**Background**

Small contractors who wash facades and roofs now work from lifts and ropes. They need a hose-fed, six-rotor spraying drone with a four-nozzle spray bar. A pump on the ground supplies the water, so the drone carries no tank. One operator brings it in a van, sets it up on site and repairs it with ordinary hand tools. It is a middle-priced working tool: cost matters, but less than reliability.

**Goals**

- Carry 4.5 kg of hose, which is 30 m when filled.
- Spray water at 10 bar and pass a 15 bar test.
- Cover a strip at least 0.7 m wide, with jets set anywhere from level to straight down.
- Keep the nozzles ahead of the propeller tips at every setting.
- Fly at least 15 minutes on one battery with the full hose load.
- Give total thrust of at least twice the take-off weight.
- Let the pilot stop all motors even if the flight controller fails.

**Constraints**

- Volume: 50 a year.
- Take-off mass: under 25 kg with battery and filled hose.
- Battery: the contractors' 44.4 V, 16 Ah packs, 4 kg each, up to 175 mm wide and 220 mm long.
- Hose connection: G1/4.
- Each rotor mounting must bear 100 N of thrust.
- Transport: standing on its own feet, the drone packs without tools into a rack bay of 850 x 850 x 700 mm. Anything taken off may need one hand tool and may be 1.1 m long at most.
- Environment: outdoors, in rain and its own spray, to IP64.
- The maker is a small drone firm with machining, sheet, tube, printing, forming and electronics work in reach, and suppliers for castings, mouldings, forgings, extrusions, springs and coatings. Composite lay-up isn't available.

The designer's answer:

## What has to be lifted and held

The mass budget is 9.2 kg for the drone, 4 kg for the battery and 4.5 kg for the hose. That makes 17.7 kg, or 174 N: 29 N a rotor in hover. The structure is sized for the 100 N a rotor in the brief.

The jets push back. A 1.6 mm tip at 10 bar gives at most 2 x 1 MPa x 2.0 mm² = 4 N, so four give 16 N.

## Large propellers on two levels

Flight time decides the propeller. With 23 inch propellers (596 mm across with the yoke) I estimate 0.8 N·m at 3,300 rpm in hover. Six shafts then take 1.66 kW, or about 45 A from the pack with losses. Using 80% of 16 Ah gives 17 minutes.

| Layout | Result | Verdict |
|---|---|---|
| 18 inch, one level, same arms | Hover power rises as 1/diameter: 58 A, 13 min | Too short a flight |
| 23 inch, one level, 20 mm between tips | Arms about 75 mm longer; folded on the skids, they would end about 45 mm below the floor | Needs taller legs |
| 23 inch, every second motor hanging | Motors 550 mm apart, discs overlap by 46 mm, about 117 mm between levels | Chosen |

The arms rise 8.5° and the motors stand square to them. One pod then serves both ways up. The lean costs about 1% of lift.

## Arms that thrust holds open

The arms must fold without tools, and the direction of the fold decides what the lock carries. Thrust of 100 N at 398 mm makes 40 N·m at the pivot.

- **Folding up:** thrust tries to close the arm. A lock 28 mm from the pivot would carry 1.4 kN.
- **Folding down:** thrust presses the arm's root on a fixed face about 30 mm above the pivot, with 1.3 kN. The lock holds only the arm's weight and landing shocks. This wins.

A sprung 5° cone on the lock pin drops into a seat at either end of an 82° slot. The flight seat lies 0.24 mm ahead of the pin, so the cone draws the root on to its face and takes up wear. Pressing the button 4.2 mm frees the arm.

The arm is a 30 x 1 mm tube. At the socket's mouth, 100 N x 340 mm / 639 mm³ = 53 MPa, far below the 240 MPa yield of 6061-T6.

## Holding the blades

At 6,300 rpm a 32 g blade, with its centre about 0.13 m out, pulls with 0.032 x 0.13 x 660² = 1.8 kN. A yoke below and a strap above share it through a shoulder screw. The blades fold for transport, and a post on the yoke stops them at 95°.

## Spray ahead of the propellers

A bar under the hub would be simple and short, but the propellers would reach the wall first. Their tips come 779 mm forward, so the bar lies 815 mm ahead. The nozzles swivel at 881 mm, which leaves about 100 mm of lead even with the jets straight down.

The 14 mm lance runs under the tray, in two clamps between sheet keels. The keels hang on the landing gear's cross tubes, and the legs pass the boom's load up to the hub. The hose hangs 130 mm behind the centre: 4.5 x 0.13 = 0.59 kg·m aft, against roughly 0.45 kg·m forward from the boom.

Lance, feed tube and bar have 0.8 mm walls, too thin to thread. Lance and feed tube plug into push-in ports with O-rings. With two clamp screws slack and the valve's release ring pressed, the boom pulls out.

## Materials for fifty a year

Fifty a year doesn't pay for injection tools. Sheet, tube, machining and powder printing cover most pieces.

| Pieces | Material | Process and what it asks |
|---|---|---|
| Hub plates, tray, keels | 7075-T6 sheet | Laser cut; flat, no bends |
| Hub walls, deck | Phenolic laminate | Routed; relieved inner corners |
| Arm sockets | 7075-T6 | Milled; slit with a saw |
| Hinge blocks, pods, neck caps, yokes, lance clamps | 6061-T6 | Milled; rounded pockets |
| Propeller straps | 7075-T6 sheet | Laser cut, then milled |
| Arms, legs, skids, cross tubes | 6061-T6 tube | Sawn, cross-drilled |
| Pivot and lock pins, lock cones | Stainless 420 | Turned, hardened, ground; run-out grooves on the pins |
| Pod covers, skid tees, saddles, tray clamps | PA12 | Powder printed |
| Canopy | ABS | Formed from 2 mm sheet over one tool; sloping sides |
| Lance, feed tube, bar | Stainless 316 tube | Cut; the bar drilled |
| Bar tee, end caps | PVC, brass | Turned; bonded, soldered |

Motors, controllers, blades, valve, nozzle sets and all electronics but the power board are bought.

## Power, leads and the separate stop

| Per rotor | Needed in hover | Available |
|---|---|---|
| Thrust | 29 N | about 85 N within 225 A (29 x (225 / 45)^(2/3)) |
| Torque | 0.8 N·m | 0.8 rated, 2.5 peak |
| Current | 7.5 A | 80 A controller, 60 A plug |

The battery socket bears 90 A steady and 250 A peak, against 45 A and 225 A. The controllers must be limited to that: full torque on all six would take 45 x (2.5 / 0.8)^1.5 = 249 A.

Each arm holds two power leads and a throttle cable. A rubber seal grips them at the hub. Folding draws 26 mm from a loose twist in the tube, which holds 35 mm.

All six throttle leads pass through a termination unit with its own antenna and backup cell. It can cut all six by itself.

## Building and repairing it

1. Fit leg sockets, spacers, battery inlet and legs to the lower plate.
2. Add the six finished hinges, the power board, the walls and the top plate.
3. Add the electronics deck, gasket and canopy.
4. Fit the skids, then the tray with its keels.
5. Slide the arm tubes over their leads; fit pods, covers and propellers.
6. Fit valve, feed tube and hose anchor. Plug in the boom, which is built on the bench.

A pod's cover comes off four screws while the pod stays clamped, so a controller can be changed without disturbing the arm.

## Against the brief

| Target | Verdict |
|---|---|
| 4.5 kg of hose | Not shown: hover takes all the motors' rated torque; stronger motors are needed first, then a lift test |
| 10 bar, 15 bar test | To be tested; hoop stress in the lance is 1.5 x 6.2 / 0.8 = 12 MPa |
| 0.7 m strip | Not shown: 795 mm between the outer nozzles, but a fan angle must still be chosen that closes the 265 mm gaps |
| Jets level to straight down | Met: 45° each way about a 45° slope |
| Nozzles ahead of the tips | Met: about 100 mm at the worst aim |
| 15 minutes | Missed until the airframe is lightened: 17 by estimate, but 14.5 if two kilograms over budget; to be tested |
| Twice the weight in thrust | 6 x 85 / 174 = 2.9 by estimate; to be tested |
| Independent stop | Drawn; that the speed controllers stop once their throttle leads are cut is to be tested |
| Under 25 kg | 17.7 kg budgeted; to be weighed |
| Battery size | Met, with no slack in length: 178 mm between the rails, 220 mm between front rail and rear straps |
| G1/4 hose | Met: the coupling's thread is G1/4 female |
| 100 N a mounting | Arm tube 53 MPa; whole load path to be tested |
| Rack bay, no tools | Met: about 0.66 x 0.65 x 0.55 m in 0.85 x 0.85 x 0.70 m |
| Loose parts 1.1 m | Met: the boom is 0.93 m long, removed with one hex key |
| IP64 | To be tested; relies on silicone in the hub and pod seams; each pod's open drain lets dust in, so the potted controllers must bear it |
| Hand-tool repair | Controller: hex keys, screwdriver, fresh silicone; the rest to be tried |
| Middle price | Not costed; to be worked out before release |

The weak spots stay open:

- With the whole hose in the air, the motors hover at or slightly above their rated torque. Long hovers need a temperature test. A burnt-out motor could drop the drone on someone, so before release all six must give way to a type that still folds clear of the skids and is rated above 0.8 x 19.7 / 17.7 = 0.89 N·m, the hover torque at two kilograms over budget, by a margin for gusts, jets and the guess in the 0.8 that has to be worked out.
- The mainly aluminium airframe may overrun its budget by one to two kilograms, which would cut the flight to as little as 17 x (17.7 / 19.7)^1.5 = 14.5 minutes. Before release the airframe must be lightened until the drone, with its new and heavier motors, flies 15 minutes with the full hose; its strength then has to be worked out again. By estimate that takes 10.7 kg or less, since 17 x (17.7 / 19.2)^1.5 = 15 minutes leaves nothing to spare, so only a flight can settle the weight. Neither change is in the model yet: it still has the motors rated at 0.8 N·m and the airframe that hasn't been lightened.
- The boom is slender. I expect about 6 mm of sag and a first bending mode of 6 to 7 Hz, which the flight controller must not excite, so its filters must be set to the measured mode.
- The rotors must be turned by hand to set angles before folding, and only friction keeps the stowed blades in line. Marks for the angles and a clip for the blades must be added; the model has neither.
- Folded arms clear the floor by only about 20 mm, so the ground must be flat. The buyers must be asked whether their bays' floors are; if not, the legs must grow.

design.py (build123d, millimetres) builds the pieces and their assembly, and ends with product, the parts list, where each made piece names the folder of its shop programs. Its other words: bodies: what moves as one, the first standing still; joins: how the copies of a body hold; joints: a tree, each at 0 in the pose drawn; stops: copies that meet at the end of a range; springs: their two ends; cables: drawn only; order: each copy with the way it comes from, and how far; show: about six seconds of the product at work; carries: the load of its use; yearly: how many are made in a year; spec: the ratings, loads, sizes and flows of such a product; drives: what moves each axis; tools: tool points with their payload; balances: it walks, flies, swims or balances. Part 1 of 4:

FILE: design.py
"""Six-rotor, hose-fed cleaning drone with a four-nozzle spray bar. The lance points to -y."""
import functools
import math

from build123d import *


# Holes for metric screws
M3_CLEAR, M4_CLEAR, M5_CLEAR = 3.4, 4.5, 5.5
M3_CORE, M3_THREAD, M3_DRILL = 2.5, 7, 9
BOLT_HOLE = 3.2  # drilled, for M3 screws that bear a load across their shanks
FORMING_PILOT = 2.3  # for 2.9 thread-forming screws
M4_CORE, M5_CORE = 3.3, 4.2
LEAD_IN, PIN_LEAD_IN = 0.5, 0.3

# Hub
ARMS, HUB_Z, HUB_GAP = 6, 460, 44
PLATE = 2
HUB_FLOOR, HUB_ROOF = HUB_Z - HUB_GAP / 2, HUB_Z + HUB_GAP / 2
HUB_BELLY, HUB_TOP = HUB_FLOOR - PLATE, HUB_ROOF + PLATE
HUB_FLAT, WALL_FLAT, ACCESS_FLAT = 123, 120, 56  # from the centre to the plate's edge, the wall's face, the opening's edge
END_FLAT, END_W, END_WALL_L = 146, 112, 105.6  # the front and rear walls stand further out
WALL_L, WALL_T, TAB_L, TAB_PLAY = 75.6, 2, 20, 0.3
ROOF_WINDOW, ROOF_WINDOW_Y, ROOF_PORT, ROOF_PORT_AT = (60, 48), 98, 22, (74, 60)
SPACER_D, STANDOFF_L, SPACER_CHAMFER = 6, 10, 0.3
SPACER_AT = [(24, 136), (107, 34), (72, 26)]  # in each quarter
BOARD_FLAT, BOARD_T, BOARD_SCREW = 48, 2, (38, 22)
BATTERY_PAD, BATTERY_HOLE, AVIONICS_PAD = (6, -14), 5.5, (-16, 14)
OUTLET_PINS, OUTLET_HOLE = [(32.6, -3.6), (32.6, 3.6)], 2.7  # XT60PW footprint: minus, plus
DECK_W, DECK_FRONT, DECK_REAR, DECK_T, DECK_SCREW = 126, -104, 82, 2, (50, 56)
DECK_SLOT, DECK_SLOT_AT, THROTTLE_SLOT, THROTTLE_SLOT_Y = (14, 8), (-34, 36), (76, 8), -39
CELL_SIZE, CELL_Y, CELL_SCREW_X, CELL_WALL = (40, 22, 10), -88, 27, 1.5
BOARD_Z, DECK_Z = HUB_FLOOR + STANDOFF_L, HUB_TOP + STANDOFF_L
INLET_Y, INLET_HOLE, INLET_SCREW = -132, 20, (20, 9)
BRACKET_H, HOUSING_H, HOUSING_NECK = 21, 38, 17
HOUSING_W, HOUSING_L, FAIRING_W, FAIRING_Y = 56, 46, 68, -164
ANTENNA_AT, ANTENNA_D, ANTENNA_L = (91, -30), 13, 140
SMA_D, SMA_PITCH, SMA_L, ANTENNA_HOLE = 6.35, 0.706, 8, 6.5  # SMA bulkhead, 1/4-36 UNS
DROP_AT, DROP_HOLE = (102, 17), 7  # where the valve's leads leave the hub
VENT_HOLE, VENT_D, VENT_T = 12, 20, 0.3  # in the middle of the floor, under the power board
LIGHT_HOLE, LIGHT_X, SWITCH_HOLE, SWITCH_X = 8, 10, 6.2, -11  # across the rear wall

# Arm hinge; x runs outward from the hub's centre, z from its middle
RISE, FOLD = 8.5, 82  # the tray and the skids leave room for no more fold
PIVOT_X, PIVOT_Z, PIVOT_D, PIVOT_DROP = 158, -15, 6, 14
BLOCK_IN, BLOCK_WEB, BLOCK_OUT, BLOCK_W, FORK_W, WEB_R = 116, 120, 165, 52, 38.2, 5.5
BLOCK_SCREW_Y, BLOCK_TOP_X, BLOCK_FOOT_X = 22.5, (122, 153), (122, 144)
ANVIL_X, ANVIL_W, ANVIL_Z = 133, 25, 12  # the socket's root bears on the anvil, well above the leads
NOTCH_X, THROAT_D, LINER_WALL, LINER_L = 122, 15, 1.4, 7
SEAL_SIZE, SEAL_T, SEAL_GRIP, GROMMET_T = (26, 22), 3, 0.3, 4
ROOT_X, TONGUE_X, COLLAR_X, SOCKET_END = -7.5, 14, 34, 58  # along the arm, from the pivot
TONGUE_W, KNUCKLE, TONGUE_POCKET, TONGUE_POCKET_AT = 36, 7, (16, 10), (3.5, 5)
SLEEVE_R, KEEL_W, KEEL_Z, COLLAR_SEAM = 18.5, 12, -25, 0.5
SLIT, SAW_D, SAW_AT = 1.5, 40, (34, -33)
ARM_BOLT_X, PINCH_AT, PINCH_SEAT, PINCH_BORE = 28, (50, -20.5), 5, 6.5
LEAD_BORE, LEAD_WAY, LEAD_Z = 14, 12.5, -1.5
BUSH_D, BUSH_L, BUSH_FLANGE_D, BUSH_FLANGE = 8, 12, 11, 1
PIN_PLAY, PIN_HEAD_D, PIN_HEAD, PIN_THREAD_L, PIN_SLOT = 0.04, 10, 2.5, 7.5, (1.5, 1.2)
PIN_RELIEF_D, PIN_RELIEF_W = 5.6, 1.3  # where the grinding wheel runs out
LOCK_SWING, LOCK_ANGLE, LOCK_D, LOCK_WAIST, LOCK_STROKE, LOCK_MARGIN = 28, 117, 8, 5.5, 4.2, 0.3
CONE_L, CONE_TAPER_L, CONE_ANGLE, CONE_BITE, CONE_BORE, CONE_PLAY = 12, 5.2, 5, 3.5, 4.5, 0.06
SEAT_DRAW, FOLDED_SEAT = 0.24, (7.6, 2.5)  # the flight seat lies ahead of the pin, so that the cone draws the socket on to the anvil
SECTOR_T, SECTOR_END_R, SECTOR_SLOT, SECTOR_HOLE, SECTOR_HOLE_AT = 5, 7, 5.9, 12, (16, 165)
BUTTON_D, BUTTON_T, BUTTON_CHAMFER, CLIP_GROOVE, CLIP_T, LOCK_TAIL = 13, 2.5, 0.8, 3.2, 0.6, 3  # DIN 6799 size 3.2
SPRING_D, SPRING_WIRE, SPRING_L, SPRING_FREE, SPRING_COILS, SPRING_GUIDE = 11.4, 0.9, 13, 19, 4, 9
SPRING_SEAT = BLOCK_W / 2

# Arm and motor pod; the pod's origin is where the motor's axis crosses the arm's
ARM_L, TUBE_D, TUBE_WALL, TUBE_PLAY = 398, 30, 1, 0.1
POD_R, POD_H, POD_BEVEL, POD_ROOM_R, POD_ROOM_H, POD_BLEND = 38, 18, 7, 34, 13, 8
NECK_R, NECK_IN, NECK_OUT, NECK_BLEND = 18, -46, -96, 8.5
EAR_X, EAR_Y, EAR_R, EAR_T, EAR_BLEND, CLAMP_GAP = (-64, -87), 21.5, 4.5, 6, 3.3, 0.5
LOCATOR_X, COVER_SCREW_R, COVER_SCREW_ANGLE, COVER_BOSS_R, ROOM_BLEND = -54, 33, 50, 4, 5.5
CAP_END, CAP_SEAM, SCREW_SEAT = -55, 0.3, 6.2  # where the neck's cap meets the cover
CHANNEL_W, CHANNEL_H = 14, 7
MOTOR_PCD, MOTOR_PILOT, PILOT_BORE, MOTOR_SEAT_D, MOTOR_SEAT_H = 32, 20, 20.1, 8.5, 2.5
PHASE_X, PHASE_PITCH, PHASE_SLOT, PHASE_LEAD = 22.5, 7, (19, 6.5), 3.6
ESC_X, ESC_L, ESC_W, ESC_H, ESC_SCREW_Y, ESC_EAR = -8, 40, 32, 20, 21, 3.5
DRAIN_D, POD_DRAIN_X, COVER_DRAIN_X = 2.5, -33.2, -30  # at the low side of the room, whichever way up the pod stands
COVER_H, COVER_SKIN, FIELD_R, FIELD_DEPTH, FIELD_SKIN = 12, 2.6, 22, 1.2, 4
GROOVE_W, GROOVE_DEPTH, GROOVE_PITCH = 2.5, 1.4, 6
LAMP_W, LAMP_IN, LAMP_H, LAMP_LEAD_Z = 22, 32, 8, -6.5
TUBE_L = ARM_L + NECK_IN - TONGUE_X

# Motor and propeller, up from the arm's axis
MOTOR_R, BASE_TOP, RING_TOP, BELL_RIM, BELL_TOP = 31, 23, 42, 48, 50
STATOR_R, STATOR_Z, STATOR_H, SLOTS, POLES = 27, 25.5, 15, 24, 28
SHAFT_D, BEARING_D, BEARING_W, BEARING_Z = 10, 19, 5, (19, 36)  # 6800 bearings
BLADE_PIVOT, BLADE_PIN, BLADE_ROOT_R, BLADE_ROOT_T = 20, 5, 9, 8
SHIM_T, STRAP_HOLE = 0.3, BLADE_PIN + 0.03  # each root turns between two shims
DAMPER_CORD, DAMPER_GAP = 1.8, 1.4  # an O-ring presses the shims on the root with about 75 N
YOKE_W, YOKE_T, POST_L, STRAP_T, YOKE_SCREW_Y, YOKE_PILOT = 22, 5, 20, 2, 7, 6
FLUTE_L, FLUTE_W, FLUTE_DEPTH, FLUTE_Y = 29, 1.5, 0.4, (-2.6, 0, 2.6)  # along the strap
BLADE_Z = BELL_TOP + YOKE_T + SHIM_T + BLADE_ROOT_T / 2
POST_H = YOKE_T + 2 * SHIM_T + BLADE_ROOT_T + DAMPER_GAP
# From the pivot: station, leading edge, trailing edge, pitch angle, thickness
BLADE_NECK = [(8, 8, -8, 0, 7), (22, 9, -9, 3, 7), (36, 11, -11, 12, 6.5), (50, 12, -21, 19, 6), (64, 13, -40, 20, 5.5)]
BLADE_SPAN = [BLADE_NECK[-1], (110, 13, -36, 16, 4.5), (160, 12, -30, 12, 3.5), (215, 11, -22, 10, 2.8), (268, 9, -14, 8, 2)]
BLADE_TIP = [BLADE_SPAN[-1], (274, 7, -13, 8, 1.8), (278, 1, -11, 8, 1.2)]

# Canopy, up from its rim. A facet is (heading, reach at the rim, lean from upright)
CANOPY_WALL, CANOPY_SHEET, CANOPY_SKIRT, CANOPY_BLEND = 1.6, 2, 6, 5
GASKET_T, GASKET_FREE, GASKET_W = 2, 3, 5
CANOPY_Z = HUB_TOP + GASKET_T
DOME_X, DOME_Y, DOME_LEAN, BROW_REACH, BROW_LEAN = 111, 162, 13, 166, 52
DOME_CROWN, DOME_R, SPINE_CROWN, SPINE_R, RIDGE_CROWN, RIDGE_R = 50, 340, 61, 325, 54.5, 335
SPINE_X, RIDGE_X, FLANK_R, FLANK_LEAN, NOSE_LEAN = 59, 64, 720, 10, 32
NOSE_Y, NOSE_W, WING_X, WING_TIP, WING_ROOT = 167, 37, 162, 35, 40
KNOB_AT, KNOB_PAD_R, KNOB_POST, KNOB_WASHER = (132, 46), 11, 6, 1
KNOB_POST_D = 4.2  # M3 clinch standoff
CANOPY_SCREW = (101, 85)

# Landing gear and tray
LEG_AT, LEG_SPLAY, LEG_D, LEG_WALL, LEG_SCREW = (80, 60), 20, 20, 1, 10
LEG_FLANGE_D, LEG_SEAT, LEG_SOCKET_D, LEG_SOCKET_L, LEG_BOLT, LEG_VENT = 38, 14, 25, 55, 40, 16
SKID_Z, SKID_D, SKID_L, SKID_WALL = 17, 18, 410, 1
SKID_SLEEVE_L, SKID_SLEEVE_END = 70, 6
TEE_SEAT, TEE_BOLT, TEE_H, TEE_L, BOLT_GRIP, PRINT_PLAY = 12, 30, 44, 40, 25, 0.3
COLLAR_AT = (118, 174)  # down the front and the rear legs
TRAY_W, TRAY_L, TRAY_T, TRAY_Z, TRAY_HOLE = 280, 520, 1.5, 155, 80
CROSS_Z, CROSS_D, CROSS_WALL, CROSS_SEAT = 142, 16, 1, 18
SADDLE_X, SADDLE_PITCH = 117, 15
CRADLE_R, CRADLE_L, CRADLE_SCREW, CRADLE_EAR, CRADLE_EAR_D = 13.5, 30, 16, 7, 12
M4_NUT, NUT_POCKET = 7, 3  # across the flats, and how deep the clamp's ear holds it
PINCH_X, PINCH_Y, PINCH_T, PINCH_NUT = -41, 12.5, 4, 10  # ears under a screw's head and round its thread
RAIL_W, RAIL_T, RAIL_X, RAIL_Y, SIDE_RAIL_L, FRONT_RAIL_L, RAIL_END, RAIL_HOLE = 15, 1.5, 89, -109, 200, 105, 7, 9
BELT_X, BELT_Y, BELT_W, BELT_FOLDED, BELT_SLOT = 66, (-110.5, 112.5), 25, 3.6, (28, 2.5)  # the pack's straps come up close before and behind it
LEG_DROP = (HUB_BELLY - SKID_Z) / math.cos(math.radians(LEG_SPLAY))
LEG_L = LEG_DROP - TEE_SEAT - LEG_SEAT
SKID_X = LEG_AT[0] + (HUB_BELLY - SKID_Z) * math.tan(math.radians(LEG_SPLAY))
CROSS_X = LEG_AT[0] + (HUB_BELLY - CROSS_Z) * math.tan(math.radians(LEG_SPLAY))
CROSS_L = 2 * (CROSS_X - CROSS_SEAT)

# Lance and spray bar
LANCE_Z, LANCE_D, LANCE_WALL, TUBE_CHAMFER = 123, 14, 0.8, 0.3
CLAMP_Y, CLAMP_W, CLAMP_L, CLAMP_LOW, CLAMP_SCREW_X = (-238, -88), 38, 18, 11, 13
CLAMP_POCKET, CLAMP_POCKET_AT, CLAMP_STUD, CLAMP_FIXING = 10, (9.5, 18.5), 13, (5, 27)
CLAMP_BORE, CLAMP_POCKET_L, CLAMP_THREAD, CLAMP_DRILL = LANCE_D + TUBE_PLAY, 16, 10, 12
FIXING_THREAD, FIXING_DRILL = 7.5, 9.5  # for the M3 screws through the keels
CLAMP_H, WAVE_T = TRAY_Z - LANCE_Z, 0.5  # a DIN 137 washer, pressed flat, locks the wing nut
# Two keels under the tray carry the boom, the valve and the hose to the cross tubes; heights are from the lance's axis
KEEL_T, KEEL_NOSE, KEEL_KNEE, KEEL_PLAY = 1.5, 10, -100, 0.2
KEEL_WINDOW, KEEL_WINDOW_Y, KEEL_WINDOW_Z = 18, (-176, -148, -120, 100), 15
KEEL_CLAMP_R, KEEL_CLAMP_EAR, KEEL_CLAMP_FIXING, KEEL_CLAMP_PINCH = 10.5, 9, (13.5, 6), 13
VALVE_L, VALVE_BORE, BALL_D, VALVE_FIXING = 50, 8, 16, 14
PORT_DEPTH, PORT_SEAL_AT, PORT_GROOVE = 15, 5, (1.15, 2.1)  # push-in ports: a 1.5 O-ring, squeezed by 23%, lies 5 from the tube's stop
ANCHOR_Y, ANCHOR_T, ANCHOR_WALL, ANCHOR_TOP, ANCHOR_EYE, ANCHOR_FIXING = 130, 16, 5, 15, -19, (-6, 10)
COUPLING_AF, COUPLING_HEX_L, COUPLING_D, COUPLING_L = 19, 18, 17, 30
BAR_Y, BAR_D, BAR_WALL, BAR_L, BAR_PORT, BAR_INLET, BAR_LOCATOR = -815, 12, 0.8, 864, 5, 7, 4.1
END_CAP_D, END_CAP_L, END_CAP_DEPTH, SOLDER_PLAY = 16, 14, 10, 0.1
TEE_D, TEE_NOSE, TEE_BARREL, TEE_TAIL, TEE_TAIL_D, TEE_STOP, TEE_RINGS, GLUE_PLAY = 25, 15, 40, 86, 17, 30, (18, 34), 0.1
NOZZLES, NOZZLE_PITCH, NOZZLE_TILT, NOZZLE_AIM = 4, 265, 45, 45
HOLDER_W, HOLDER_SCREW, HOLDER_EAR = 20, 10, 4.5
HOLDER_SEAL_D, HOLDER_SEAL_T, HOLDER_SEAL_ROOM = 9, 1.5, 1.15  # squeezed by 23%
SWIVEL_R, SWIVEL_W, SWIVEL_STEM, SWIVEL_WAY = 8, 8, 11, 3.2  # a screw through the knuckle locks the aim
HOLDER_L, ELBOW_AT, ELBOW_L, WING_CAP_L, TIP_L = 46, 66, 32, 18, 26
PORT_Y = VALVE_L / 2 - PORT_DEPTH
LANCE_L, FEED_L = -PORT_Y - BAR_Y - TEE_STOP, ANCHOR_Y - PORT_Y

# Leads in an arm: (across, up) from the middle of the bundle, and diameter
ARM_LEADS = [(-3.2, -1.8, 4.7), (3.2, -1.8, 4.7), (0, 3.4, 3)]
TWIST_X, TWIST_R, TWIST_TURNS = (40, 320), 9.5, 4  # their slack lies in the tube as a loose twist

BASE = (Align.CENTER, Align.CENTER, Align.MIN)
HANG = (Align.CENTER, Align.CENTER, Align.MAX)
SIDES = (1, -1)
ARM_FRAME = Pos(PIVOT_X, 0, PIVOT_Z) * Rot(0, -RISE, 0) * Pos(0, 0, PIVOT_DROP)  # an arm, seen from its hinge block
THROAT_Z = PIVOT_Z + (PIVOT_DROP + LEAD_Z) / math.cos(math.radians(RISE)) - (PIVOT_X - BLOCK_IN) * math.tan(math.radians(RISE))  # on the block's inner face
# The yoke's post stops a folded blade
POST_CORNER = Vector(POST_L / 2 - BLADE_PIVOT, YOKE_W / 2)
BLADE_FOLD = math.degrees(math.atan2(POST_CORNER.Y, POST_CORNER.X) - math.asin(BLADE_ROOT_R / POST_CORNER.length))


def polar(radius, angle):
    return radius * math.cos(math.radians(angle)), radius * math.sin(math.radians(angle))


def about_pivot(radius, angle):
    """A place (x, z) on the arm."""
    x, z = polar(radius, angle)
    return x, z - PIVOT_DROP


def quarters(x, y):
    return [(x, -y), (x, y), (-x, y), (-x, -y)]


def both_sides(x, y):
    return [(x, y), (-x, y)]


def block_screws(stations):
    return [(x, side * BLOCK_SCREW_Y) for x in stations for side in SIDES]


def round_the_hub(points):
    return [tuple(Vector(*p).rotate(Axis.Z, k * 360 / ARMS))[:2] for k in range(ARMS) for p in points]


LOCK_X, LOCK_Z = about_pivot(LOCK_SWING, LOCK_ANGLE)
LOCK_AT = (ARM_FRAME * Pos(LOCK_X, 0, LOCK_Z)).position
WALLS = [(90, END_FLAT), (-90, END_FLAT), *[(heading, WALL_FLAT) for heading in (30, 150, -150, -30)]]  # rear, front, sides
SPACERS = [p for spot in SPACER_AT for p in quarters(*spot)]
LEG_SCREWS = [(x + u, y + v) for x, y in quarters(*LEG_AT) for u, v in quarters(LEG_SCREW, LEG_SCREW)]
EAR_SCREWS = [(x, side * EAR_Y) for x in EAR_X for side in SIDES]
COVER_SCREWS = quarters(*polar(COVER_SCREW_R, COVER_SCREW_ANGLE))
MOTOR_SCREWS = [polar(MOTOR_PCD / 2, 45 + 90 * i) for i in range(4)]
ESC_SCREWS = [(0, side * ESC_SCREW_Y) for side in SIDES]
YOKE_SCREWS = [(0, side * YOKE_SCREW_Y) for side in SIDES]
BLADE_PIVOTS = both_sides(BLADE_PIVOT, 0)
SADDLE_BOLTS = [(x + side * SADDLE_PITCH / 2, y) for x, y in quarters(SADDLE_X, LEG_AT[1]) for side in SIDES]
RAIL_BOLTS = quarters(RAIL_X + RAIL_HOLE, SIDE_RAIL_L / 2 - RAIL_END) + both_sides(FRONT_RAIL_L / 2 - RAIL_END, RAIL_Y - RAIL_HOLE)
CROSS_Y = (-LEG_AT[1], LEG_AT[1])
# Screws through each keel, as (y, height over the lance's axis)
CLAMP_SCREWS = [(y + u, z) for y in CLAMP_Y for u, z in both_sides(*CLAMP_FIXING)]
KEEL_SCREWS = [(y + u, CROSS_Z - LANCE_Z + z) for y in CROSS_Y for u, z in both_sides(*KEEL_CLAMP_FIXING)]
VALVE_SCREWS, ANCHOR_SCREWS = both_sides(VALVE_FIXING, 0), [(ANCHOR_Y, z) for z in ANCHOR_FIXING]
NOZZLE_X = [(i - (NOZZLES - 1) / 2) * NOZZLE_PITCH for i in range(NOZZLES)]


def bore(start, way, d, length, mode=Mode.SUBTRACT):
    """A round hole (or boss) in the part being built, from a point along a direction."""
    with Locations(Plane(start, z_dir=way)):
        Cylinder(d / 2, length, align=BASE, mode=mode)


def boss(start, way, d, length):
    bore(start, way, d, length, Mode.ADD)


def tapped(start, way, d=3, core=M3_CORE, thread=M3_THREAD, drilled=M3_DRILL):
    """A blind tapped hole: the thread at its major diameter, and the core hole beyond."""
    bore(start, way, d, thread)
    bore(start, way, core, drilled)


def lead_in(mouth, way, d, size=LEAD_IN):
    with Locations(Plane(mouth, z_dir=way)):
        Cone(d / 2 + size, d / 2, size, align=BASE, mode=Mode.SUBTRACT)


def turned(profile):
    """A round piece about z, from its (radius, z) outline."""
    with BuildPart() as part:
        with BuildSketch(Plane.XZ):
            Polygon(*profile, align=None)
        revolve(axis=Axis.Z)
    return part.part


def tube(d, wall, length, holes=()):
    """A length of tube up from z = 0, with cross holes given as (z, direction)."""
    with BuildPart() as part:
        with BuildSketch():
            Circle(d / 2)
            Circle(d / 2 - wall, mode=Mode.SUBTRACT)
        extrude(amount=length)
        for z, way in holes:
            bore(Vector(0, 0, z) - Vector(way) * d, way, BOLT_HOLE, 2 * d)
    return part.part


def near(vertices, points, within=0.6):
    return [v for v in vertices if any(math.dist((v.X, v.Y), p) < within for p in points)]


# ---------------------------------------------------------------- Hub
def wall_slots():
    with BuildSketch() as slots:
        for heading, flat in WALLS:
            with Locations(Rot(0, 0, heading) * Pos(flat - WALL_T / 2, 0)):
                Rectangle(WALL_T + TAB_PLAY, TAB_L + TAB_PLAY)
    return slots.sketch


def holes_at(points, d):
    with Locations(*points):
        Circle(d / 2, mode=Mode.SUBTRACT)


def make_lower_plate():
    with BuildPart() as part:
        with BuildSketch():
            RegularPolygon(HUB_FLAT, ARMS, major_radius=False)
            Rectangle(END_W, 2 * (END_FLAT + HUB_FLAT - WALL_FLAT))
            with PolarLocations(0, ARMS // 2):
                RectangleRounded(2 * BLOCK_OUT, BLOCK_W, 1)
            with PolarLocations(NOTCH_X, ARMS):  # the sockets fold through these
                RectangleRounded(BLOCK_W, FORK_W, 0.8, align=(Align.MIN, Align.CENTER), mode=Mode.SUBTRACT)
            add(wall_slots(), mode=Mode.SUBTRACT)
            holes_at(round_the_hub(block_screws(BLOCK_FOOT_X)), BOLT_HOLE)
            holes_at(SPACERS + LEG_SCREWS + quarters(*BOARD_SCREW), M3_CLEAR)
            holes_at([(0, INLET_Y)], INLET_HOLE)
            holes_at([(0, 0)], VENT_HOLE)
            holes_at(both_sides(*ANTENNA_AT), ANTENNA_HOLE)
            holes_at(both_sides(*DROP_AT), DROP_HOLE)
        extrude(amount=PLATE)
    return part.part


def canopy_plan(grow):
    """The line of the canopy's rim, grown outward."""
    brow_x = lambda y: (BROW_REACH - y * math.sin(math.radians(60))) * 2
    brow_y = (BROW_REACH - DOME_X / 2) / math.sin(math.radians(60))
    with BuildSketch() as plan:
        quarter = [(WING_X, WING_TIP), (DOME_X, WING_ROOT), (DOME_X, brow_y), (brow_x(DOME_Y), DOME_Y), (NOSE_W, NOSE_Y)]
        half = quarter + [(-x, y) for x, y in quarter[::-1]]
        Polygon(*half, *[(-x, -y) for x, y in half], align=None)
        offset(amount=grow, kind=Kind.INTERSECTION)
        fillet(plan.vertices(), 4)
        with Locations(*both_sides(*KNOB_AT)):
            Circle(KNOB_PAD_R + grow)
            Rectangle(2 * (KNOB_PAD_R + grow), 2 * KNOB_PAD_R, align=(Align.CENTER, Align.MAX))
    return plan.sketch


def make_top_plate():
    with BuildPart() as part:
        with BuildSketch():
            add(canopy_plan(0.5))
            with Locations(*both_sides(KNOB_AT[0] - KNOB_PAD_R, KNOB_AT[1] - 2)):
                Rectangle(2 * KNOB_PAD_R, 2 * KNOB_PAD_R)
            add(access_opening(), mode=Mode.SUBTRACT)
            with Locations((0, ROOF_WINDOW_Y), (0, -ROOF_WINDOW_Y)):
                RectangleRounded(*ROOF_WINDOW, 10, mode=Mode.SUBTRACT)
            holes_at(quarters(*ROOF_PORT_AT), ROOF_PORT)
            add(wall_slots(), mode=Mode.SUBTRACT)
            holes_at(round_the_hub(block_screws(BLOCK_TOP_X)), BOLT_HOLE)
            holes_at(SPACERS + quarters(*DECK_SCREW) + quarters(*CANOPY_SCREW), M3_CLEAR)
            holes_at(both_sides(*KNOB_AT), KNOB_POST_D)
            holes_at(both_sides(*ANTENNA_AT) + both_sides(*DROP_AT), DROP_HOLE)
        extrude(amount=PLATE)
    return part.part


def access_opening():
    with BuildSketch() as opening:
        RegularPolygon(ACCESS_FLAT, ARMS, major_radius=False)
        fillet(opening.vertices(), 10)
    return opening.sketch


TAB_RELIEF = 3


def make_side_wall(length=WALL_L, holes=()):
    with BuildPart() as part:
        with BuildSketch():
            Rectangle(length, HUB_GAP - TAB_PLAY)
            Rectangle(TAB_L, HUB_GAP + 2 * PLATE - TAB_PLAY)
            holes_at(quarters(TAB_L / 2 + TAB_RELIEF / 2, (HUB_GAP - TAB_PLAY) / 2), TAB_RELIEF)
            for x, d in holes:
                holes_at([(x, 0)], d)
        extrude(amount=WALL_T)
    return part.part


def make_front_wall():
    return make_side_wall(END_WALL_L)


def make_rear_wall():
    return make_side_wall(END_WALL_L, [(LIGHT_X, LIGHT_HOLE), (SWITCH_X, SWITCH_HOLE)])


def make_spacer():
    with BuildPart() as part:
        Cylinder(SPACER_D / 2, HUB_GAP, align=BASE)
        chamfer(part.edges().filter_by(GeomType.CIRCLE), SPACER_CHAMFER)
        tapped((0, 0, 0), (0, 0, 1))
        tapped((0, 0, HUB_GAP), (0, 0, -1))
    return part.part


def make_standoff():
    with BuildPart() as part:
        Cylinder(SPACER_D / 2, STANDOFF_L, align=BASE)
        chamfer(part.edges().filter_by(GeomType.CIRCLE), SPACER_CHAMFER)
        Hole(3 / 2)
    return part.part


def make_deck():
    with BuildPart() as part:
        with BuildSketch() as plan:
            with Locations((0, DECK_FRONT)):
                Rectangle(DECK_W, DECK_REAR - DECK_FRONT, align=(Align.CENTER, Align.MIN))
            chamfer(plan.vertices(), 20)
            fillet(plan.vertices(), 8)
            holes_at(quarters(*DECK_SCREW) + both_sides(CELL_SCREW_X, CELL_Y), M3_CLEAR)
            for place, size in ((DECK_SLOT_AT, DECK_SLOT), ((0, THROTTLE_SLOT_Y), THROTTLE_SLOT)):
                with Locations(place):
                    SlotOverall(*size, mode=Mode.SUBTRACT)
        extrude(amount=DECK_T)
    return part.part


def make_cell_cover():
    length, width, height = CELL_SIZE
    with BuildPart() as part:
        with BuildSketch():
            RectangleRounded(length + 2 * CELL_WALL, width + 2 * CELL_WALL, 4)
        extrude(amount=height + CELL_WALL)
        with BuildSketch():
            SlotCenterToCenter(2 * CELL_SCREW_X, 9)
            holes_at(both_sides(CELL_SCREW_X, 0), M3_CLEAR)
        extrude(amount=CELL_WALL)
        with BuildSketch():
            RectangleRounded(length + PRINT_PLAY, width + PRINT_PLAY, 3)
        extrude(amount=height, mode=Mode.SUBTRACT)
        with BuildSketch():  # the cell's plug goes through here
            RectangleRounded(length / 2, width / 2, 2)
        extrude(amount=2 * height, mode=Mode.SUBTRACT)
    return part.part


BOARD_CORNERS = [polar(BOARD_FLAT / math.cos(math.radians(30)), 30 + 60 * k) for k in range(ARMS)]


def make_power_board():
    with BuildPart() as part:
        with BuildSketch():
            Polygon(*BOARD_CORNERS, align=None)
            holes_at(quarters(*BOARD_SCREW), 3.2)
            holes_at(both_sides(*BATTERY_PAD), BATTERY_HOLE)
            holes_at(round_the_hub(OUTLET_PINS), OUTLET_HOLE)
        extrude(amount=BOARD_T)
    return part.part


INLET_FIXINGS = both_sides(SPACER_AT[0][0], -SPACER_AT[0][1] - INLET_Y)
INLET_GRIP, HOUSING_GRIP = 8, 4


def make_inlet_bracket():
    with BuildPart() as part:
        nose, wall = FAIRING_Y - INLET_Y, -END_FLAT - INLET_Y
        for width, front, top, low in ((FAIRING_W, nose, 0, -4), (HOUSING_W + 4, nose + 12, -4, -12), (FAIRING_W + 4, nose + 5, -12, -BRACKET_H)):
            with BuildSketch(Plane.XY.offset(top)):
                with Locations((0, front)):
                    RectangleRounded(width, HOUSING_L / 2 - front, 6, align=(Align.CENTER, Align.MIN))
            extrude(amount=low - top)
        with BuildSketch():  # the fairing that rises under the canopy's nose
            with Locations((0, nose)):
                RectangleRounded(FAIRING_W, 40, 6, align=(Align.CENTER, Align.MIN))
            with Locations((0, nose + 2)):
                RectangleRounded(FAIRING_W - 4, 40, 4, align=(Align.CENTER, Align.MIN), mode=Mode.SUBTRACT)
            with Locations((0, wall - 0.3)):
                Rectangle(2 * FAIRING_W, 60, align=(Align.CENTER, Align.MIN), mode=Mode.SUBTRACT)
        extrude(amount=HUB_GAP + PLATE - 0.3)
        with Locations((0, wall - HUB_FLAT + WALL_FLAT - 0.3, 0)):
            Box(2 * FAIRING_W, 10, PLATE + 0.3, align=(Align.CENTER, Align.MIN, Align.MIN), mode=Mode.SUBTRACT)
        with Locations(*[(x, nose + 5, -BRACKET_H) for x in (-22, 0, 22)]):
            Box(10, 6, 5, align=BASE, mode=Mode.SUBTRACT)
        bore((0, 0, 0), (0, 0, -1), 26, BRACKET_H)
        for x, y in INLET_FIXINGS:
            bore((x, y, 0), (0, 0, -1), M3_CLEAR, BRACKET_H)
            bore((x, y, -INLET_GRIP), (0, 0, -1), 6.5, BRACKET_H)
        for x, y in both_sides(*INLET_SCREW):
            bore((x, y, -BRACKET_H), (0, 0, 1), FORMING_PILOT, 12)
    return part.part


def make_inlet_housing():
    with BuildPart() as part:
        with BuildSketch():
            RectangleRounded(HOUSING_W, HOUSING_L, 6)
        extrude(amount=-HOUSING_H)
        chamfer(part.edges().group_by(Axis.Z)[0], 4)
        with Locations((0, -HOUSING_L / 2, 0), (0, HOUSING_L / 2, 0)):
            Box(1, 1.2, HOUSING_H - 4, align=HANG, mode=Mode.SUBTRACT)
        boss((0, 0, -HOUSING_H), (0, 0, -1), 22, HOUSING_NECK)
        boss((0, 0, 0), (0, 0, 1), 26 - 2 * PRINT_PLAY, 3)
        chamfer(part.edges().group_by(Axis.Z)[-1], LEAD_IN)
        bore((0, 0, 3), (0, 0, -1), 21, HOUSING_H - 2)
        bore((0, 0, 0), (0, 0, -1), 15, HOUSING_H + HOUSING_NECK)
        bore((0, 0, -HOUSING_H), (0, 0, -1), 18 + PRINT_PLAY, HOUSING_NECK)
        lead_in((0, 0, -HOUSING_H - HOUSING_NECK), (0, 0, 1), 18 + PRINT_PLAY)
        with BuildSketch():  # cored out round the lead's way and the screws
            RectangleRounded(HOUSING_W - 5, HOUSING_L - 5, 4)
            Circle(13, mode=Mode.SUBTRACT)
            with Locations((0, INLET_SCREW[1])):
                Rectangle(HOUSING_W, 11, mode=Mode.SUBTRACT)
        extrude(amount=5 - HOUSING_H, mode=Mode.SUBTRACT)
        for x, y in both_sides(*INLET_SCREW):
            bore((x, y, 0), (0, 0, -1), 3.2, HOUSING_H)
            bore((x, y, -HOUSING_GRIP), (0, 0, -1), 7, HOUSING_H)
    return part.part


# ---------------------------------------------------------------- Canopy
def facet(heading, reach, lean, inset=0):
    """A plane that crosses the rim at reach from the centre, and leans inward."""
    normal = Vector(*polar(math.cos(math.radians(lean)), heading), math.sin(math.radians(lean)))
    return Plane(Vector(*polar(reach, heading)) - normal * inset, z_dir=normal)


def ball_cap(crown, radius, inset):
    with Locations((0, 0, crown - radius)):
        Sphere(radius - inset, rotation=Rot(90, 0, 0) * Rot(0, 0, -90))
    split(bisect_by=Plane.XY.offset(-CANOPY_SKIRT), keep=Keep.TOP)


def swelling(inset, facets, blend, crown=None):
    """One rounded mass of the canopy: the dome's cap, or a block, trimmed by facets."""
    with BuildPart() as part:
        if crown:
            ball_cap(crown, DOME_R, inset)
        else:
            with Locations((0, 0, -CANOPY_SKIRT)):
                Box(500, 500, 100, align=BASE)
        for side in facets:
            split(bisect_by=facet(*side, inset), keep=Keep.BOTTOM)
        fillet([e for e in part.edges() if e.center().Z > 0.1 - CANOPY_SKIRT], blend - inset)
    return part.part


def stripe(inset, crown, radius, reach, nose, blend, nose_blend):
    """A raised band from nose to tail, between bowed flanks."""
    lean = math.radians(FLANK_LEAN)
    rim_r, taper = FLANK_R - inset / math.cos(lean), 100 * math.tan(lean)
    ends = [facet(*side, inset) for side in twofold(90, nose, NOSE_LEAN)]
    with BuildPart() as part:
        ball_cap(crown, radius, inset)
        for side in SIDES:
            with Locations(Pos(side * (reach - FLANK_R), 0, 0) * Rot(0, 0, 90)):
                Cone(rim_r + taper, rim_r - taper, 200, mode=Mode.INTERSECT)
        for end in ends:
            split(bisect_by=end, keep=Keep.BOTTOM)
        fillet([e for e in part.edges() if e.center().Z > crown / 2], blend - inset)
        fillet([e for e in part.edges() if abs(e.center().Y) > nose - 25 and e.center().Z > 0.1 - CANOPY_SKIRT], nose_blend - inset)
    return part.part


def fourfold(heading, reach, lean):
    return [(h, reach, lean) for h in (heading, -heading, 180 + heading, 180 - heading)]


def twofold(heading, reach, lean):
    return [(heading, reach, lean), (heading + 180, reach, lean)]


@functools.cache
def canopy_form(inset):
    """The canopy as a solid, inset from its outer skin, with a skirt below the rim."""
    dome = swelling(inset, twofold(0, DOME_X, DOME_LEAN) + twofold(90, DOME_Y, NOSE_LEAN) + fourfold(60, BROW_REACH, BROW_LEAN), CANOPY_BLEND, DOME_CROWN)
    ridge = stripe(inset, RIDGE_CROWN, RIDGE_R, RIDGE_X, DOME_Y + 2, 3.5, 2.5)
    spine = stripe(inset, SPINE_CROWN, SPINE_R, SPINE_X, NOSE_Y, CANOPY_BLEND, 3.5)
    wing = swelling(inset, [(0, WING_X, 12), (0, 232, 81), (84, 52, 38), (-84, 52, 38), (180, -80, 0)], 4)
    ledge = swelling(inset, [(60, BROW_REACH + 0.4, 20), (60, 205, 78), (150, 31, 25), (-30, 31, 25), (240, -130, 0)], 2.5)
    brow = swelling(inset, [(60, BROW_REACH - 2, 28), (60, 220, 76), (150, 29, 28), (-30, 29, 28), (240, -130, 0)], 2.5)
    with BuildPart() as pad:  # a ledge behind each wing, for a thumb screw
        with BuildSketch():
            with Locations((0, -KNOB_PAD_R)):
                SlotCenterToCenter(2 * KNOB_PAD_R, 2 * (KNOB_PAD_R + 3 - inset), rotation=90)
        extrude(amount=CANOPY_SKIRT + KNOB_POST - PLATE - GASKET_T + CANOPY_WALL - inset, taper=30)
        fillet(pad.edges().group_by(Axis.Z)[-1], CANOPY_BLEND - inset)
    with BuildPart() as part:
        add([dome, ridge, spine])
        with PolarLocations(0, 2):
            add([wing, ledge, ledge.mirror(Plane.YZ), brow, brow.mirror(Plane.YZ)])
        with Locations(*[(x, y, -CANOPY_SKIRT) for x, y in both_sides(*KNOB_AT)]):
            add(pad.part)
    return part.part


def make_canopy():
    outer, inner = canopy_form(0), canopy_form(CANOPY_WALL)
    with BuildPart() as part:
        add(outer)
        split(bisect_by=Plane.XY, keep=Keep.TOP)
        add(inner, mode=Mode.SUBTRACT)
        for x, y in both_sides(*KNOB_AT):
            bore((x, y, 0), (0, 0, 1), M3_CLEAR, 8)
    return part.part


def make_canopy_gasket():
    with BuildPart() as part:
        with BuildSketch():
            add(canopy_plan(0.5))
            add(canopy_plan(0.5 - GASKET_W), mode=Mode.SUBTRACT)
        extrude(amount=GASKET_FREE)
    return part.part


def make_canopy_block():
    """Bonded inside the canopy's flank; x points to the rim, and the origin lies on the top plate."""
    to_rim = DOME_X - CANOPY_SCREW[0]
    with BuildPart() as part:
        with Locations((3, 0, 0)):
            Box(14, 14, 13, align=BASE)
        split(bisect_by=Plane(Pos(0, 0, GASKET_T) * facet(0, to_rim, DOME_LEAN, CANOPY_WALL + GLUE_PLAY).location), keep=Keep.BOTTOM)
        with Locations((to_rim - GASKET_W, 0, 0)):
            Box(10, 14, GASKET_FREE + 0.5, align=(Align.MIN, Align.CENTER, Align.MIN), mode=Mode.SUBTRACT)
        bore((0, 0, 0), (0, 0, 1), 4, 7)
    return part.part


# ---------------------------------------------------------------- Arm hinge
def block_plan():
    with BuildSketch() as plan:
        with Locations(((BLOCK_IN + BLOCK_OUT) / 2, 0)):
            RectangleRounded(BLOCK_OUT - BLOCK_IN, BLOCK_W, 1)
    return plan.sketch


def fork_plan():
    with BuildSketch() as plan:
        with Locations((BLOCK_WEB, 0)):
            RectangleRounded(BLOCK_OUT - BLOCK_WEB + 2 * WEB_R, FORK_W, WEB_R, align=(Align.MIN, Align.CENTER))
    return plan.sketch


ANVIL_SLOT, ANVIL_SLOT_Y = (FORK_W - ANVIL_W) / 2, (FORK_W + ANVIL_W) / 4


def make_hinge_block():
    root = Plane(ARM_FRAME * Plane.YZ.offset(ROOT_X).location)
    with BuildPart() as part:
        extrude(block_plan(), amount=HUB_GAP / 2, both=True)
        extrude(Pos(0, 0, ANVIL_Z) * fork_plan(), amount=-HUB_GAP, mode=Mode.SUBTRACT)  # open below, so that it drains
        with BuildSketch(Plane.XY.offset(ANVIL_Z)):  # the sectors swing up beside the anvil
            with Locations(*[(ANVIL_X, side * ANVIL_SLOT_Y) for side in SIDES]):
                SlotOverall(BLOCK_W, ANVIL_SLOT, align=(Align.MIN, Align.CENTER))
        extrude(amount=HUB_GAP / 2, mode=Mode.SUBTRACT)
        with BuildSketch(root):  # the anvil's face takes the arm's thrust
            Rectangle(FORK_W, 2 * HUB_GAP)
        extrude(amount=30, mode=Mode.SUBTRACT)
        bore(root.from_local_coords((0, LEAD_Z, 0)), -root.z_dir, THROAT_D, BLOCK_OUT - BLOCK_IN)
        for x, z, d in ((PIVOT_X, PIVOT_Z, PIVOT_D), (LOCK_AT.X, LOCK_AT.Z, LOCK_D)):
            bore((x, BLOCK_W / 2, z), (0, -1, 0), d, BLOCK_W)
            lead_in((x, BLOCK_W / 2, z), (0, -1, 0), d, PIN_LEAD_IN)
        for side, stations in zip(SIDES, (BLOCK_TOP_X, BLOCK_FOOT_X)):
            for x, y in block_screws(stations):
                tapped((x, y, side * HUB_GAP / 2), (0, 0, -side))
    return part.part


def sleeve_section():
    """Round above, with a keel below for the pinch screw and a flat on each side for an arm bolt."""
    touch = math.degrees(math.atan2(KEEL_Z, KEEL_W / 2) + math.acos(SLEEVE_R / math.hypot(KEEL_W / 2, KEEL_Z)))
    y, z = polar(SLEEVE_R, touch)
    with BuildSketch() as section:
        Circle(SLEEVE_R)
        Polygon((-KEEL_W / 2, KEEL_Z), (KEEL_W / 2, KEEL_Z), (y, z), (-y, z), align=None)
        Rectangle(TONGUE_W, 4 * SLEEVE_R, mode=Mode.INTERSECT)
    return section.sketch


SECTOR_R, SECTOR_END = LOCK_SWING + SECTOR_END_R, LOCK_ANGLE + FOLD
FLIGHT_SEAT_AT, FOLDED_SEAT_AT = about_pivot(LOCK_SWING, LOCK_ANGLE - math.degrees(SEAT_DRAW / LOCK_SWING)), about_pivot(LOCK_SWING, SECTOR_END)
# A hollow runs from the sector's end under the knuckle
HOLLOW_RISE = -PIVOT_DROP - KNUCKLE - FOLDED_SEAT_AT[1]
HOLLOW_R = (FOLDED_SEAT_AT[0] ** 2 + HOLLOW_RISE ** 2 - SECTOR_END_R ** 2) / (2 * (SECTOR_END_R + HOLLOW_RISE))
HOLLOW_AT = (0, -PIVOT_DROP - KNUCKLE - HOLLOW_R)
HOLLOW_WAY = (Vector(HOLLOW_AT) - Vector(FOLDED_SEAT_AT)).normalized()


def tongue_outline():
    """The tongue with the lock's sector behind it, seen from the flank."""
    top = 180 - math.degrees(math.asin((SLEEVE_R + PIVOT_DROP) / SECTOR_R))
    with BuildSketch() as outline:
        with BuildLine():
            edge = CenterArc((0, -PIVOT_DROP), SECTOR_R, top, SECTOR_END - top)
            end = TangentArc(edge @ 1, Vector(FOLDED_SEAT_AT) + HOLLOW_WAY * SECTOR_END_R, tangent=edge % 1)
            Polyline(end @ 1, (TONGUE_X, KEEL_Z), (TONGUE_X, SLEEVE_R), edge @ 0)
        make_face()
    return outline.sketch


def sector_slot():
    """The lock pin's waist runs here; the slot's end stops the fold."""
    with BuildSketch() as slot:
        with BuildLine() as path:
            CenterArc((0, -PIVOT_DROP), LOCK_SWING, LOCK_ANGLE, FOLD - math.degrees((SECTOR_SLOT - LOCK_WAIST) / 2 / LOCK_SWING))
        SlotArc(path.line.edge(), SECTOR_SLOT)
    return slot.sketch


def make_arm_socket():
    with BuildPart() as part:
        with BuildSketch(Plane.XZ):
            add(tongue_outline())
            add(sector_slot(), mode=Mode.SUBTRACT)
            holes_at([FLIGHT_SEAT_AT], LOCK_D)
            holes_at([about_pivot(*SECTOR_HOLE_AT)], SECTOR_HOLE)
            holes_at([(0, -PIVOT_DROP)], BUSH_D)
        extrude(amount=TONGUE_W / 2, both=True)
        with Locations((ROOT_X, 0, 0)):  # the leads pass between the two sectors
            Box(SECTOR_R, TONGUE_W - 2 * SECTOR_T, 2 * SECTOR_R, align=(Align.MAX, Align.CENTER, Align.CENTER), mode=Mode.SUBTRACT)
        with BuildSketch(Plane.YZ.offset(TONGUE_X)):
            add(sleeve_section())
        extrude(amount=SOCKET_END - TONGUE_X)
        bore((HOLLOW_AT[0], TONGUE_W, HOLLOW_AT[1]), (0, -1, 0), 2 * HOLLOW_R, 2 * TONGUE_W)
        with BuildSketch(Plane.YZ.offset(COLLAR_X)):  # the seam behind the collar
            Circle(2 * SLEEVE_R)
            add(offset(sleeve_section(), -COLLAR_SEAM, mode=Mode.PRIVATE), mode=Mode.SUBTRACT)
        extrude(amount=SLIT, mode=Mode.SUBTRACT)
        bore((TONGUE_X, 0, 0), (1, 0, 0), TUBE_D + TUBE_PLAY, SOCKET_END)
        lead_in((SOCKET_END, 0, 0), (-1, 0, 0), TUBE_D + TUBE_PLAY)
        bore((ROOT_X, 0, LEAD_Z), (1, 0, 0), LEAD_BORE, TONGUE_X - ROOT_X)
        bore((ARM_BOLT_X, TONGUE_W / 2, 0), (0, -1, 0), 3, TONGUE_W)
        for side in SIDES:
            for (x, z), size in ((FOLDED_SEAT_AT, FOLDED_SEAT), (TONGUE_POCKET_AT, TONGUE_POCKET)):
                bore((x, side * TONGUE_W / 2, z), (0, -side, 0), *size)
        x, z = PINCH_AT
        bore((x, PINCH_SEAT, z), (0, 1, 0), PINCH_BORE, TONGUE_W)
        bore((x, 0, z), (0, 1, 0), M3_CLEAR, TONGUE_W)
        bore((x, 0, z), (0, -1, 0), 3, TONGUE_W)
        with BuildSketch(Plane.XZ):  # the clamp's saw cut
            with Locations((SAW_AT[0] + SAW_D / 2, SAW_AT[1])):
                SlotCenterToCenter(SAW_D, SAW_D)
        extrude(amount=SLIT / 2, both=True, mode=Mode.SUBTRACT)
    return part.part


BUSH_R, BUSH_BORE = BUSH_D / 2 + 0.045, PIVOT_D / 2 + 0.06  # the bore closes by 0.1 as it is pressed in
BUSH_OUTLINE = [(BUSH_R - 0.4, -BUSH_L), (BUSH_R, -BUSH_L + 0.8), (BUSH_R, 0), (BUSH_FLANGE_D / 2, 0), (BUSH_FLANGE_D / 2, BUSH_FLANGE)]


def make_hinge_bush():
    return turned([(BUSH_BORE, -BUSH_L), *BUSH_OUTLINE, (BUSH_BORE, BUSH_FLANGE)])


PIN_R = (PIVOT_D - PIN_PLAY) / 2
PIVOT_OUTLINE = [(2, -BLOCK_W - PIN_THREAD_L), (2.5, -BLOCK_W - PIN_THREAD_L + 0.5), (2.5, -BLOCK_W + 2), (PIN_R, -BLOCK_W + 3), (PIN_R, 0),
                 (PIN_HEAD_D / 2, 0), (PIN_HEAD_D / 2, PIN_HEAD - LEAD_IN), (PIN_HEAD_D / 2 - LEAD_IN, PIN_HEAD)]


def groove(low, high, d):
    """Round the pin being built, down to a diameter."""
    with BuildSketch(Plane.XY.offset(low)) as ring:
        Circle(PIVOT_D)
        Circle(d / 2, mode=Mode.SUBTRACT)
    extrude(ring.sketch, amount=high - low, mode=Mode.SUBTRACT)

def make_pivot_pin():
    with BuildPart() as part:
        add(turned([(0, PIVOT_OUTLINE[0][1]), *PIVOT_OUTLINE, (0, PIN_HEAD)]))
        groove(-PIN_RELIEF_W, 0, PIN_RELIEF_D)
        with Locations((0, 0, PIN_HEAD)):
            Box(2 * PIN_HEAD_D, *PIN_SLOT, align=HANG, mode=Mode.SUBTRACT)
    return part.part


# The spring draws the cone into the far sector from outside, and it follows wear. Pressed out, it rides on the sector's flank,
# and drops by itself into the seat at either end of the slot
LOCK_R, STEM_R, LOCK_RELIEF_D = (LOCK_D - PIN_PLAY) / 2, (CONE_BORE - CONE_PLAY) / 2, LOCK_D - PIVOT_D + PIN_RELIEF_D
LOCK_END, LOCK_SHOULDER, BUTTON_Z = -BLOCK_W / 2 - LOCK_TAIL, BLOCK_W / 2 + LOCK_STROKE, SPRING_SEAT + SPRING_L
WAIST_Z = (CONE_BITE - TONGUE_W / 2, TONGUE_W / 2 + LOCK_STROKE + LOCK_MARGIN)
CLIP_Z = (WAIST_Z[0] - CONE_L - CLIP_T - 0.1, WAIST_Z[0] - CONE_L)
LOCK_OUTLINE = [(STEM_R - PIN_LEAD_IN, LOCK_END), (STEM_R, LOCK_END + PIN_LEAD_IN), (STEM_R, WAIST_Z[0]), *[(LOCK_WAIST / 2, z) for z in WAIST_Z],
                (LOCK_R - PIN_LEAD_IN, WAIST_Z[1]), (LOCK_R, WAIST_Z[1] + PIN_LEAD_IN), (LOCK_R, LOCK_SHOULDER), (SPRING_GUIDE / 2, LOCK_SHOULDER), (SPRING_GUIDE / 2, BUTTON_Z),
                (BUTTON_D / 2, BUTTON_Z), (BUTTON_D / 2, BUTTON_Z + BUTTON_T - BUTTON_CHAMFER), (BUTTON_D / 2 - BUTTON_CHAMFER, BUTTON_Z + BUTTON_T)]
CONE_OUTLINE = [(LOCK_R - CONE_TAPER_L * math.tan(math.radians(CONE_ANGLE)), 0), (LOCK_R, -CONE_TAPER_L), (LOCK_R, -CONE_L)]


def make_lock_pin():
    with BuildPart() as part:
        add(turned([(0, LOCK_END), *LOCK_OUTLINE, (0, BUTTON_Z + BUTTON_T)]))
        groove(*CLIP_Z, CLIP_GROOVE)
        groove(LOCK_SHOULDER - PIN_RELIEF_W, LOCK_SHOULDER, LOCK_RELIEF_D)
    return part.part


def make_lock_cone():
    return turned([(CONE_BORE / 2, 0), *CONE_OUTLINE, (CONE_BORE / 2, -CONE_L)])


def make_lock_spring():
    return tube(SPRING_D, SPRING_WIRE, SPRING_L)


def make_hinge_seal():
    """Bonded over the throat, inside the hub. It grips the three leads, which never slide in it."""
    with BuildPart() as part:
        with BuildSketch():
            RectangleRounded(*SEAL_SIZE, 4)
            for y, z, d in ARM_LEADS:
                holes_at([(y, z)], d - SEAL_GRIP)
        extrude(amount=SEAL_T)
    return part.part


def make_tube_grommet():  # keeps the leads off the tube's edge
    with BuildPart() as part:
        with BuildSketch():
            Circle(TUBE_D / 2 - TUBE_WALL + 0.8)
            for y, z, d in ARM_LEADS:
                holes_at([(y, z + LEAD_Z)], d)
        extrude(amount=GROMMET_T)
    return part.part


ARM_TUBE_HOLES = [(ARM_BOLT_X - TONGUE_X, (1, 0, 0)), (ARM_L + LOCATOR_X - TONGUE_X, (0, 1, 0))]


def make_arm_tube():
    return tube(TUBE_D, TUBE_WALL, TUBE_L, ARM_TUBE_HOLES)


# ---------------------------------------------------------------- Motor pod
def drum_plan(tail):
    """The round pod, with a tail as wide as the neck that reaches to x = tail."""
    with BuildSketch() as plan:
        Circle(POD_R)
        Rectangle(-tail, 2 * NECK_R, align=(Align.MAX, Align.CENTER))
        fillet([v for v in plan.vertices() if tail < v.X < 0], POD_BLEND)
    return plan.sketch


def pod_plan():
    with BuildSketch() as plan:
        add(drum_plan(NECK_OUT))
        with Locations(*[(x, 0) for x in EAR_X]):
            SlotCenterToCenter(2 * EAR_Y, 2 * EAR_R, rotation=90)
        fillet(near(plan.vertices(), [(x + u * EAR_R, v * NECK_R) for x in EAR_X for u in SIDES for v in SIDES]), EAR_BLEND)
    return plan.sketch


def neck_section():
    with BuildSketch() as section:
        Circle(NECK_R)
        Rectangle(2 * (EAR_Y + EAR_R + 2), 2 * EAR_T)
        fillet([v for v in section.vertices() if abs(v.X) < NECK_R and v.Y > 0], NECK_BLEND)
        split(bisect_by=Plane.XZ, keep=Keep.BOTTOM)
        Circle(TUBE_D / 2, mode=Mode.SUBTRACT)
    return section.sketch


def pod_room(inset=0):
    """The room for the speed controller, round the bosses of the cover's screws."""
    with BuildSketch() as room:
        Circle(POD_ROOM_R - inset)
        holes_at(COVER_SCREWS, 2 * (COVER_BOSS_R + inset))
        fillet([v for v in room.vertices() if abs(math.hypot(v.X, v.Y) - POD_ROOM_R + inset) < 0.01 and abs(v.Y) > 1], ROOM_BLEND)
    return room.sketch


def lead_channel():
    with BuildSketch() as channel:
        Rectangle(-NECK_IN + CHANNEL_W, CHANNEL_W, align=(Align.MAX, Align.CENTER))
    return channel.sketch


def make_motor_pod():
    with BuildPart() as part:
        extrude(drum_plan(NECK_OUT), amount=POD_H)
        chamfer([e for e in part.edges().group_by(Axis.Z)[-1] if e.center().X > NECK_OUT + 1], POD_BEVEL)
        split(bisect_by=Plane.YZ.offset(NECK_IN), keep=Keep.TOP)
        with BuildSketch(Plane.YZ.offset(NECK_IN)):
            add(neck_section())
        extrude(amount=NECK_OUT - NECK_IN)
        extrude(pod_plan(), amount=POD_H + 1, mode=Mode.INTERSECT)
        extrude(pod_room(), amount=POD_ROOM_H, mode=Mode.SUBTRACT)
        extrude(lead_channel(), amount=CHANNEL_H, mode=Mode.SUBTRACT)
        bore((0, 0, 0), (0, 0, 1), PILOT_BORE, POD_H)
        lead_in((0, 0, POD_H), (0, 0, -1), PILOT_BORE)
        with BuildSketch():
            with Locations((PHASE_X, 0)):
                SlotOverall(*PHASE_SLOT, rotation=90)
        extrude(amount=POD_H, mode=Mode.SUBTRACT)
        for x, y in MOTOR_SCREWS:
            bore((x, y, 0), (0, 0, 1), M4_CLEAR, POD_H)
            bore((x, y, 0), (0, 0, 1), MOTOR_SEAT_D, POD_ROOM_H + MOTOR_SEAT_H)
        for x, y in ESC_SCREWS + EAR_SCREWS + [(LOCATOR_X, 0)]:
            bore((x, y, 0), (0, 0, 1), 3, POD_H)
        for x, y in COVER_SCREWS:
            tapped((x, y, 0), (0, 0, 1))
        bore((POD_DRAIN_X, 0, 0), (0, 0, 1), DRAIN_D, POD_H)
    return part.part


def cap_section():
    with BuildSketch() as section:
        add(neck_section())
        with Locations((0, CLAMP_GAP)):
            Rectangle(4 * NECK_R, NECK_R, align=(Align.CENTER, Align.MAX), mode=Mode.SUBTRACT)
    return section.sketch


def cap_plan():
    with BuildSketch() as plan:
        add(pod_plan())
        split(bisect_by=Plane.YZ.offset(CAP_END), keep=Keep.BOTTOM)
    return plan.sketch


def make_neck_cap():
    """The other half of the pod's clamp on the arm tube."""
    with BuildPart() as part:
        with BuildSketch(Plane.YZ.offset(CAP_END)):
            add(cap_section())
        extrude(amount=NECK_OUT - CAP_END)
        extrude(cap_plan(), amount=NECK_R + 1, mode=Mode.INTERSECT)
        for x, y in EAR_SCREWS:
            bore((x, y, 0), (0, 0, 1), M3_CLEAR, NECK_R)
            bore((x, y, EAR_T), (0, 0, 1), SCREW_SEAT, NECK_R)
    return part.part


COVER_EAR, COVER_END = 6, CAP_END + CAP_SEAM


def make_pod_cover():
    """Shuts the controller's room. It carries no load, and comes off while the pod stays clamped."""
    with BuildPart() as part:
        Cylinder(POD_R, COVER_H, align=HANG)
        fillet(part.edges().group_by(Axis.Z)[0], 2.5)
        extrude(drum_plan(COVER_END), amount=-COVER_EAR)
        with BuildSketch(Plane.YZ.offset(COVER_END)):
            Circle(NECK_R)
        with BuildSketch(Plane.YZ.offset(NECK_IN)):
            Circle(NECK_R)
        with BuildSketch(Plane.YZ.offset(-POD_ROOM_R + 8)):
            Ellipse(NECK_R - 1, COVER_H - 1)
        loft(ruled=True)
        split(bisect_by=Plane.XY, keep=Keep.BOTTOM)
        extrude(pod_room(0.3), amount=2)  # spigot into the pod
        chamfer(part.edges().group_by(Axis.Z)[-1], LEAD_IN)
        extrude(Pos(0, 0, 2) * pod_room(1.8), amount=COVER_SKIN - COVER_H - 2, mode=Mode.SUBTRACT)
        with Locations((LAMP_IN - 1.5, 0, -COVER_H + 1)):
            Box(3, LAMP_W + 3, COVER_H - 1, align=(Align.MIN, Align.CENTER, Align.MIN))
        bore((NECK_IN, 0, 0), (-1, 0, 0), TUBE_D + PRINT_PLAY, NECK_IN - NECK_OUT)
        extrude(lead_channel(), amount=CHANNEL_H, both=True, mode=Mode.SUBTRACT)
        boss((0, 0, -COVER_H), (0, 0, 1), 2 * FIELD_R - 2, FIELD_SKIN)
        bore((0, 0, -COVER_H), (0, 0, 1), 2 * FIELD_R, FIELD_DEPTH)
        with BuildSketch(Plane.XY.offset(FIELD_DEPTH - COVER_H)):  # blind grooves: nothing opens to the sky on a hanging motor
            for i in range(-2, 3):
                with Locations((i * GROOVE_PITCH, 0)):
                    SlotOverall(2 * math.sqrt((FIELD_R - 3) ** 2 - (i * GROOVE_PITCH) ** 2), GROOVE_W, rotation=90)
        extrude(amount=GROOVE_DEPTH, mode=Mode.SUBTRACT)
        bore((COVER_DRAIN_X, 0, -CHANNEL_H), (0, 0, -1), DRAIN_D, COVER_H)
        bore((COVER_DRAIN_X, 0, -COVER_H), (0, 0, -1), 2 * DRAIN_D, COVER_SKIN)
        with Locations((LAMP_IN, 0, -COVER_H)):
            Box(10, LAMP_W + PRINT_PLAY, LAMP_H, align=(Align.MIN, Align.CENTER, Align.MIN), mode=Mode.SUBTRACT)
        bore((LAMP_IN, 0, LAMP_LEAD_Z), (-1, 0, 0), 3, 6)
        for x, y in COVER_SCREWS:
            bore((x, y, 0), (0, 0, -1), M3_CLEAR, COVER_H)
            bore((x, y, -COVER_EAR), (0, 0, -1), SCREW_SEAT, COVER_H)
    return part.part


def yoke_plan():
    with BuildSketch() as plan:
        SlotCenterToCenter(2 * BLADE_PIVOT, YOKE_W)
    return plan.sketch


YOKE_PILOT_H = 3


def make_propeller_yoke():
    with BuildPart() as part:
        extrude(yoke_plan(), amount=YOKE_T)
        Box(POST_L, YOKE_W, POST_H, align=BASE)
        bore((0, 0, 0), (0, 0, 1), YOKE_PILOT, POST_H)
        lead_in((0, 0, 0), (0, 0, 1), YOKE_PILOT, PIN_LEAD_IN)
        for x, y in YOKE_SCREWS:
            bore((x, y, 0), (0, 0, 1), M3_CLEAR, POST_H)
        for x, y in BLADE_PIVOTS:
            bore((x, y, 0), (0, 0, 1), 4, YOKE_T)
    return part.part


def strap_blank():
    with BuildPart() as part:
        with BuildSketch():
            add(yoke_plan())
            holes_at(YOKE_SCREWS, M3_CLEAR)
            holes_at(BLADE_PIVOTS, STRAP_HOLE)
        extrude(amount=STRAP_T)
    return part.part
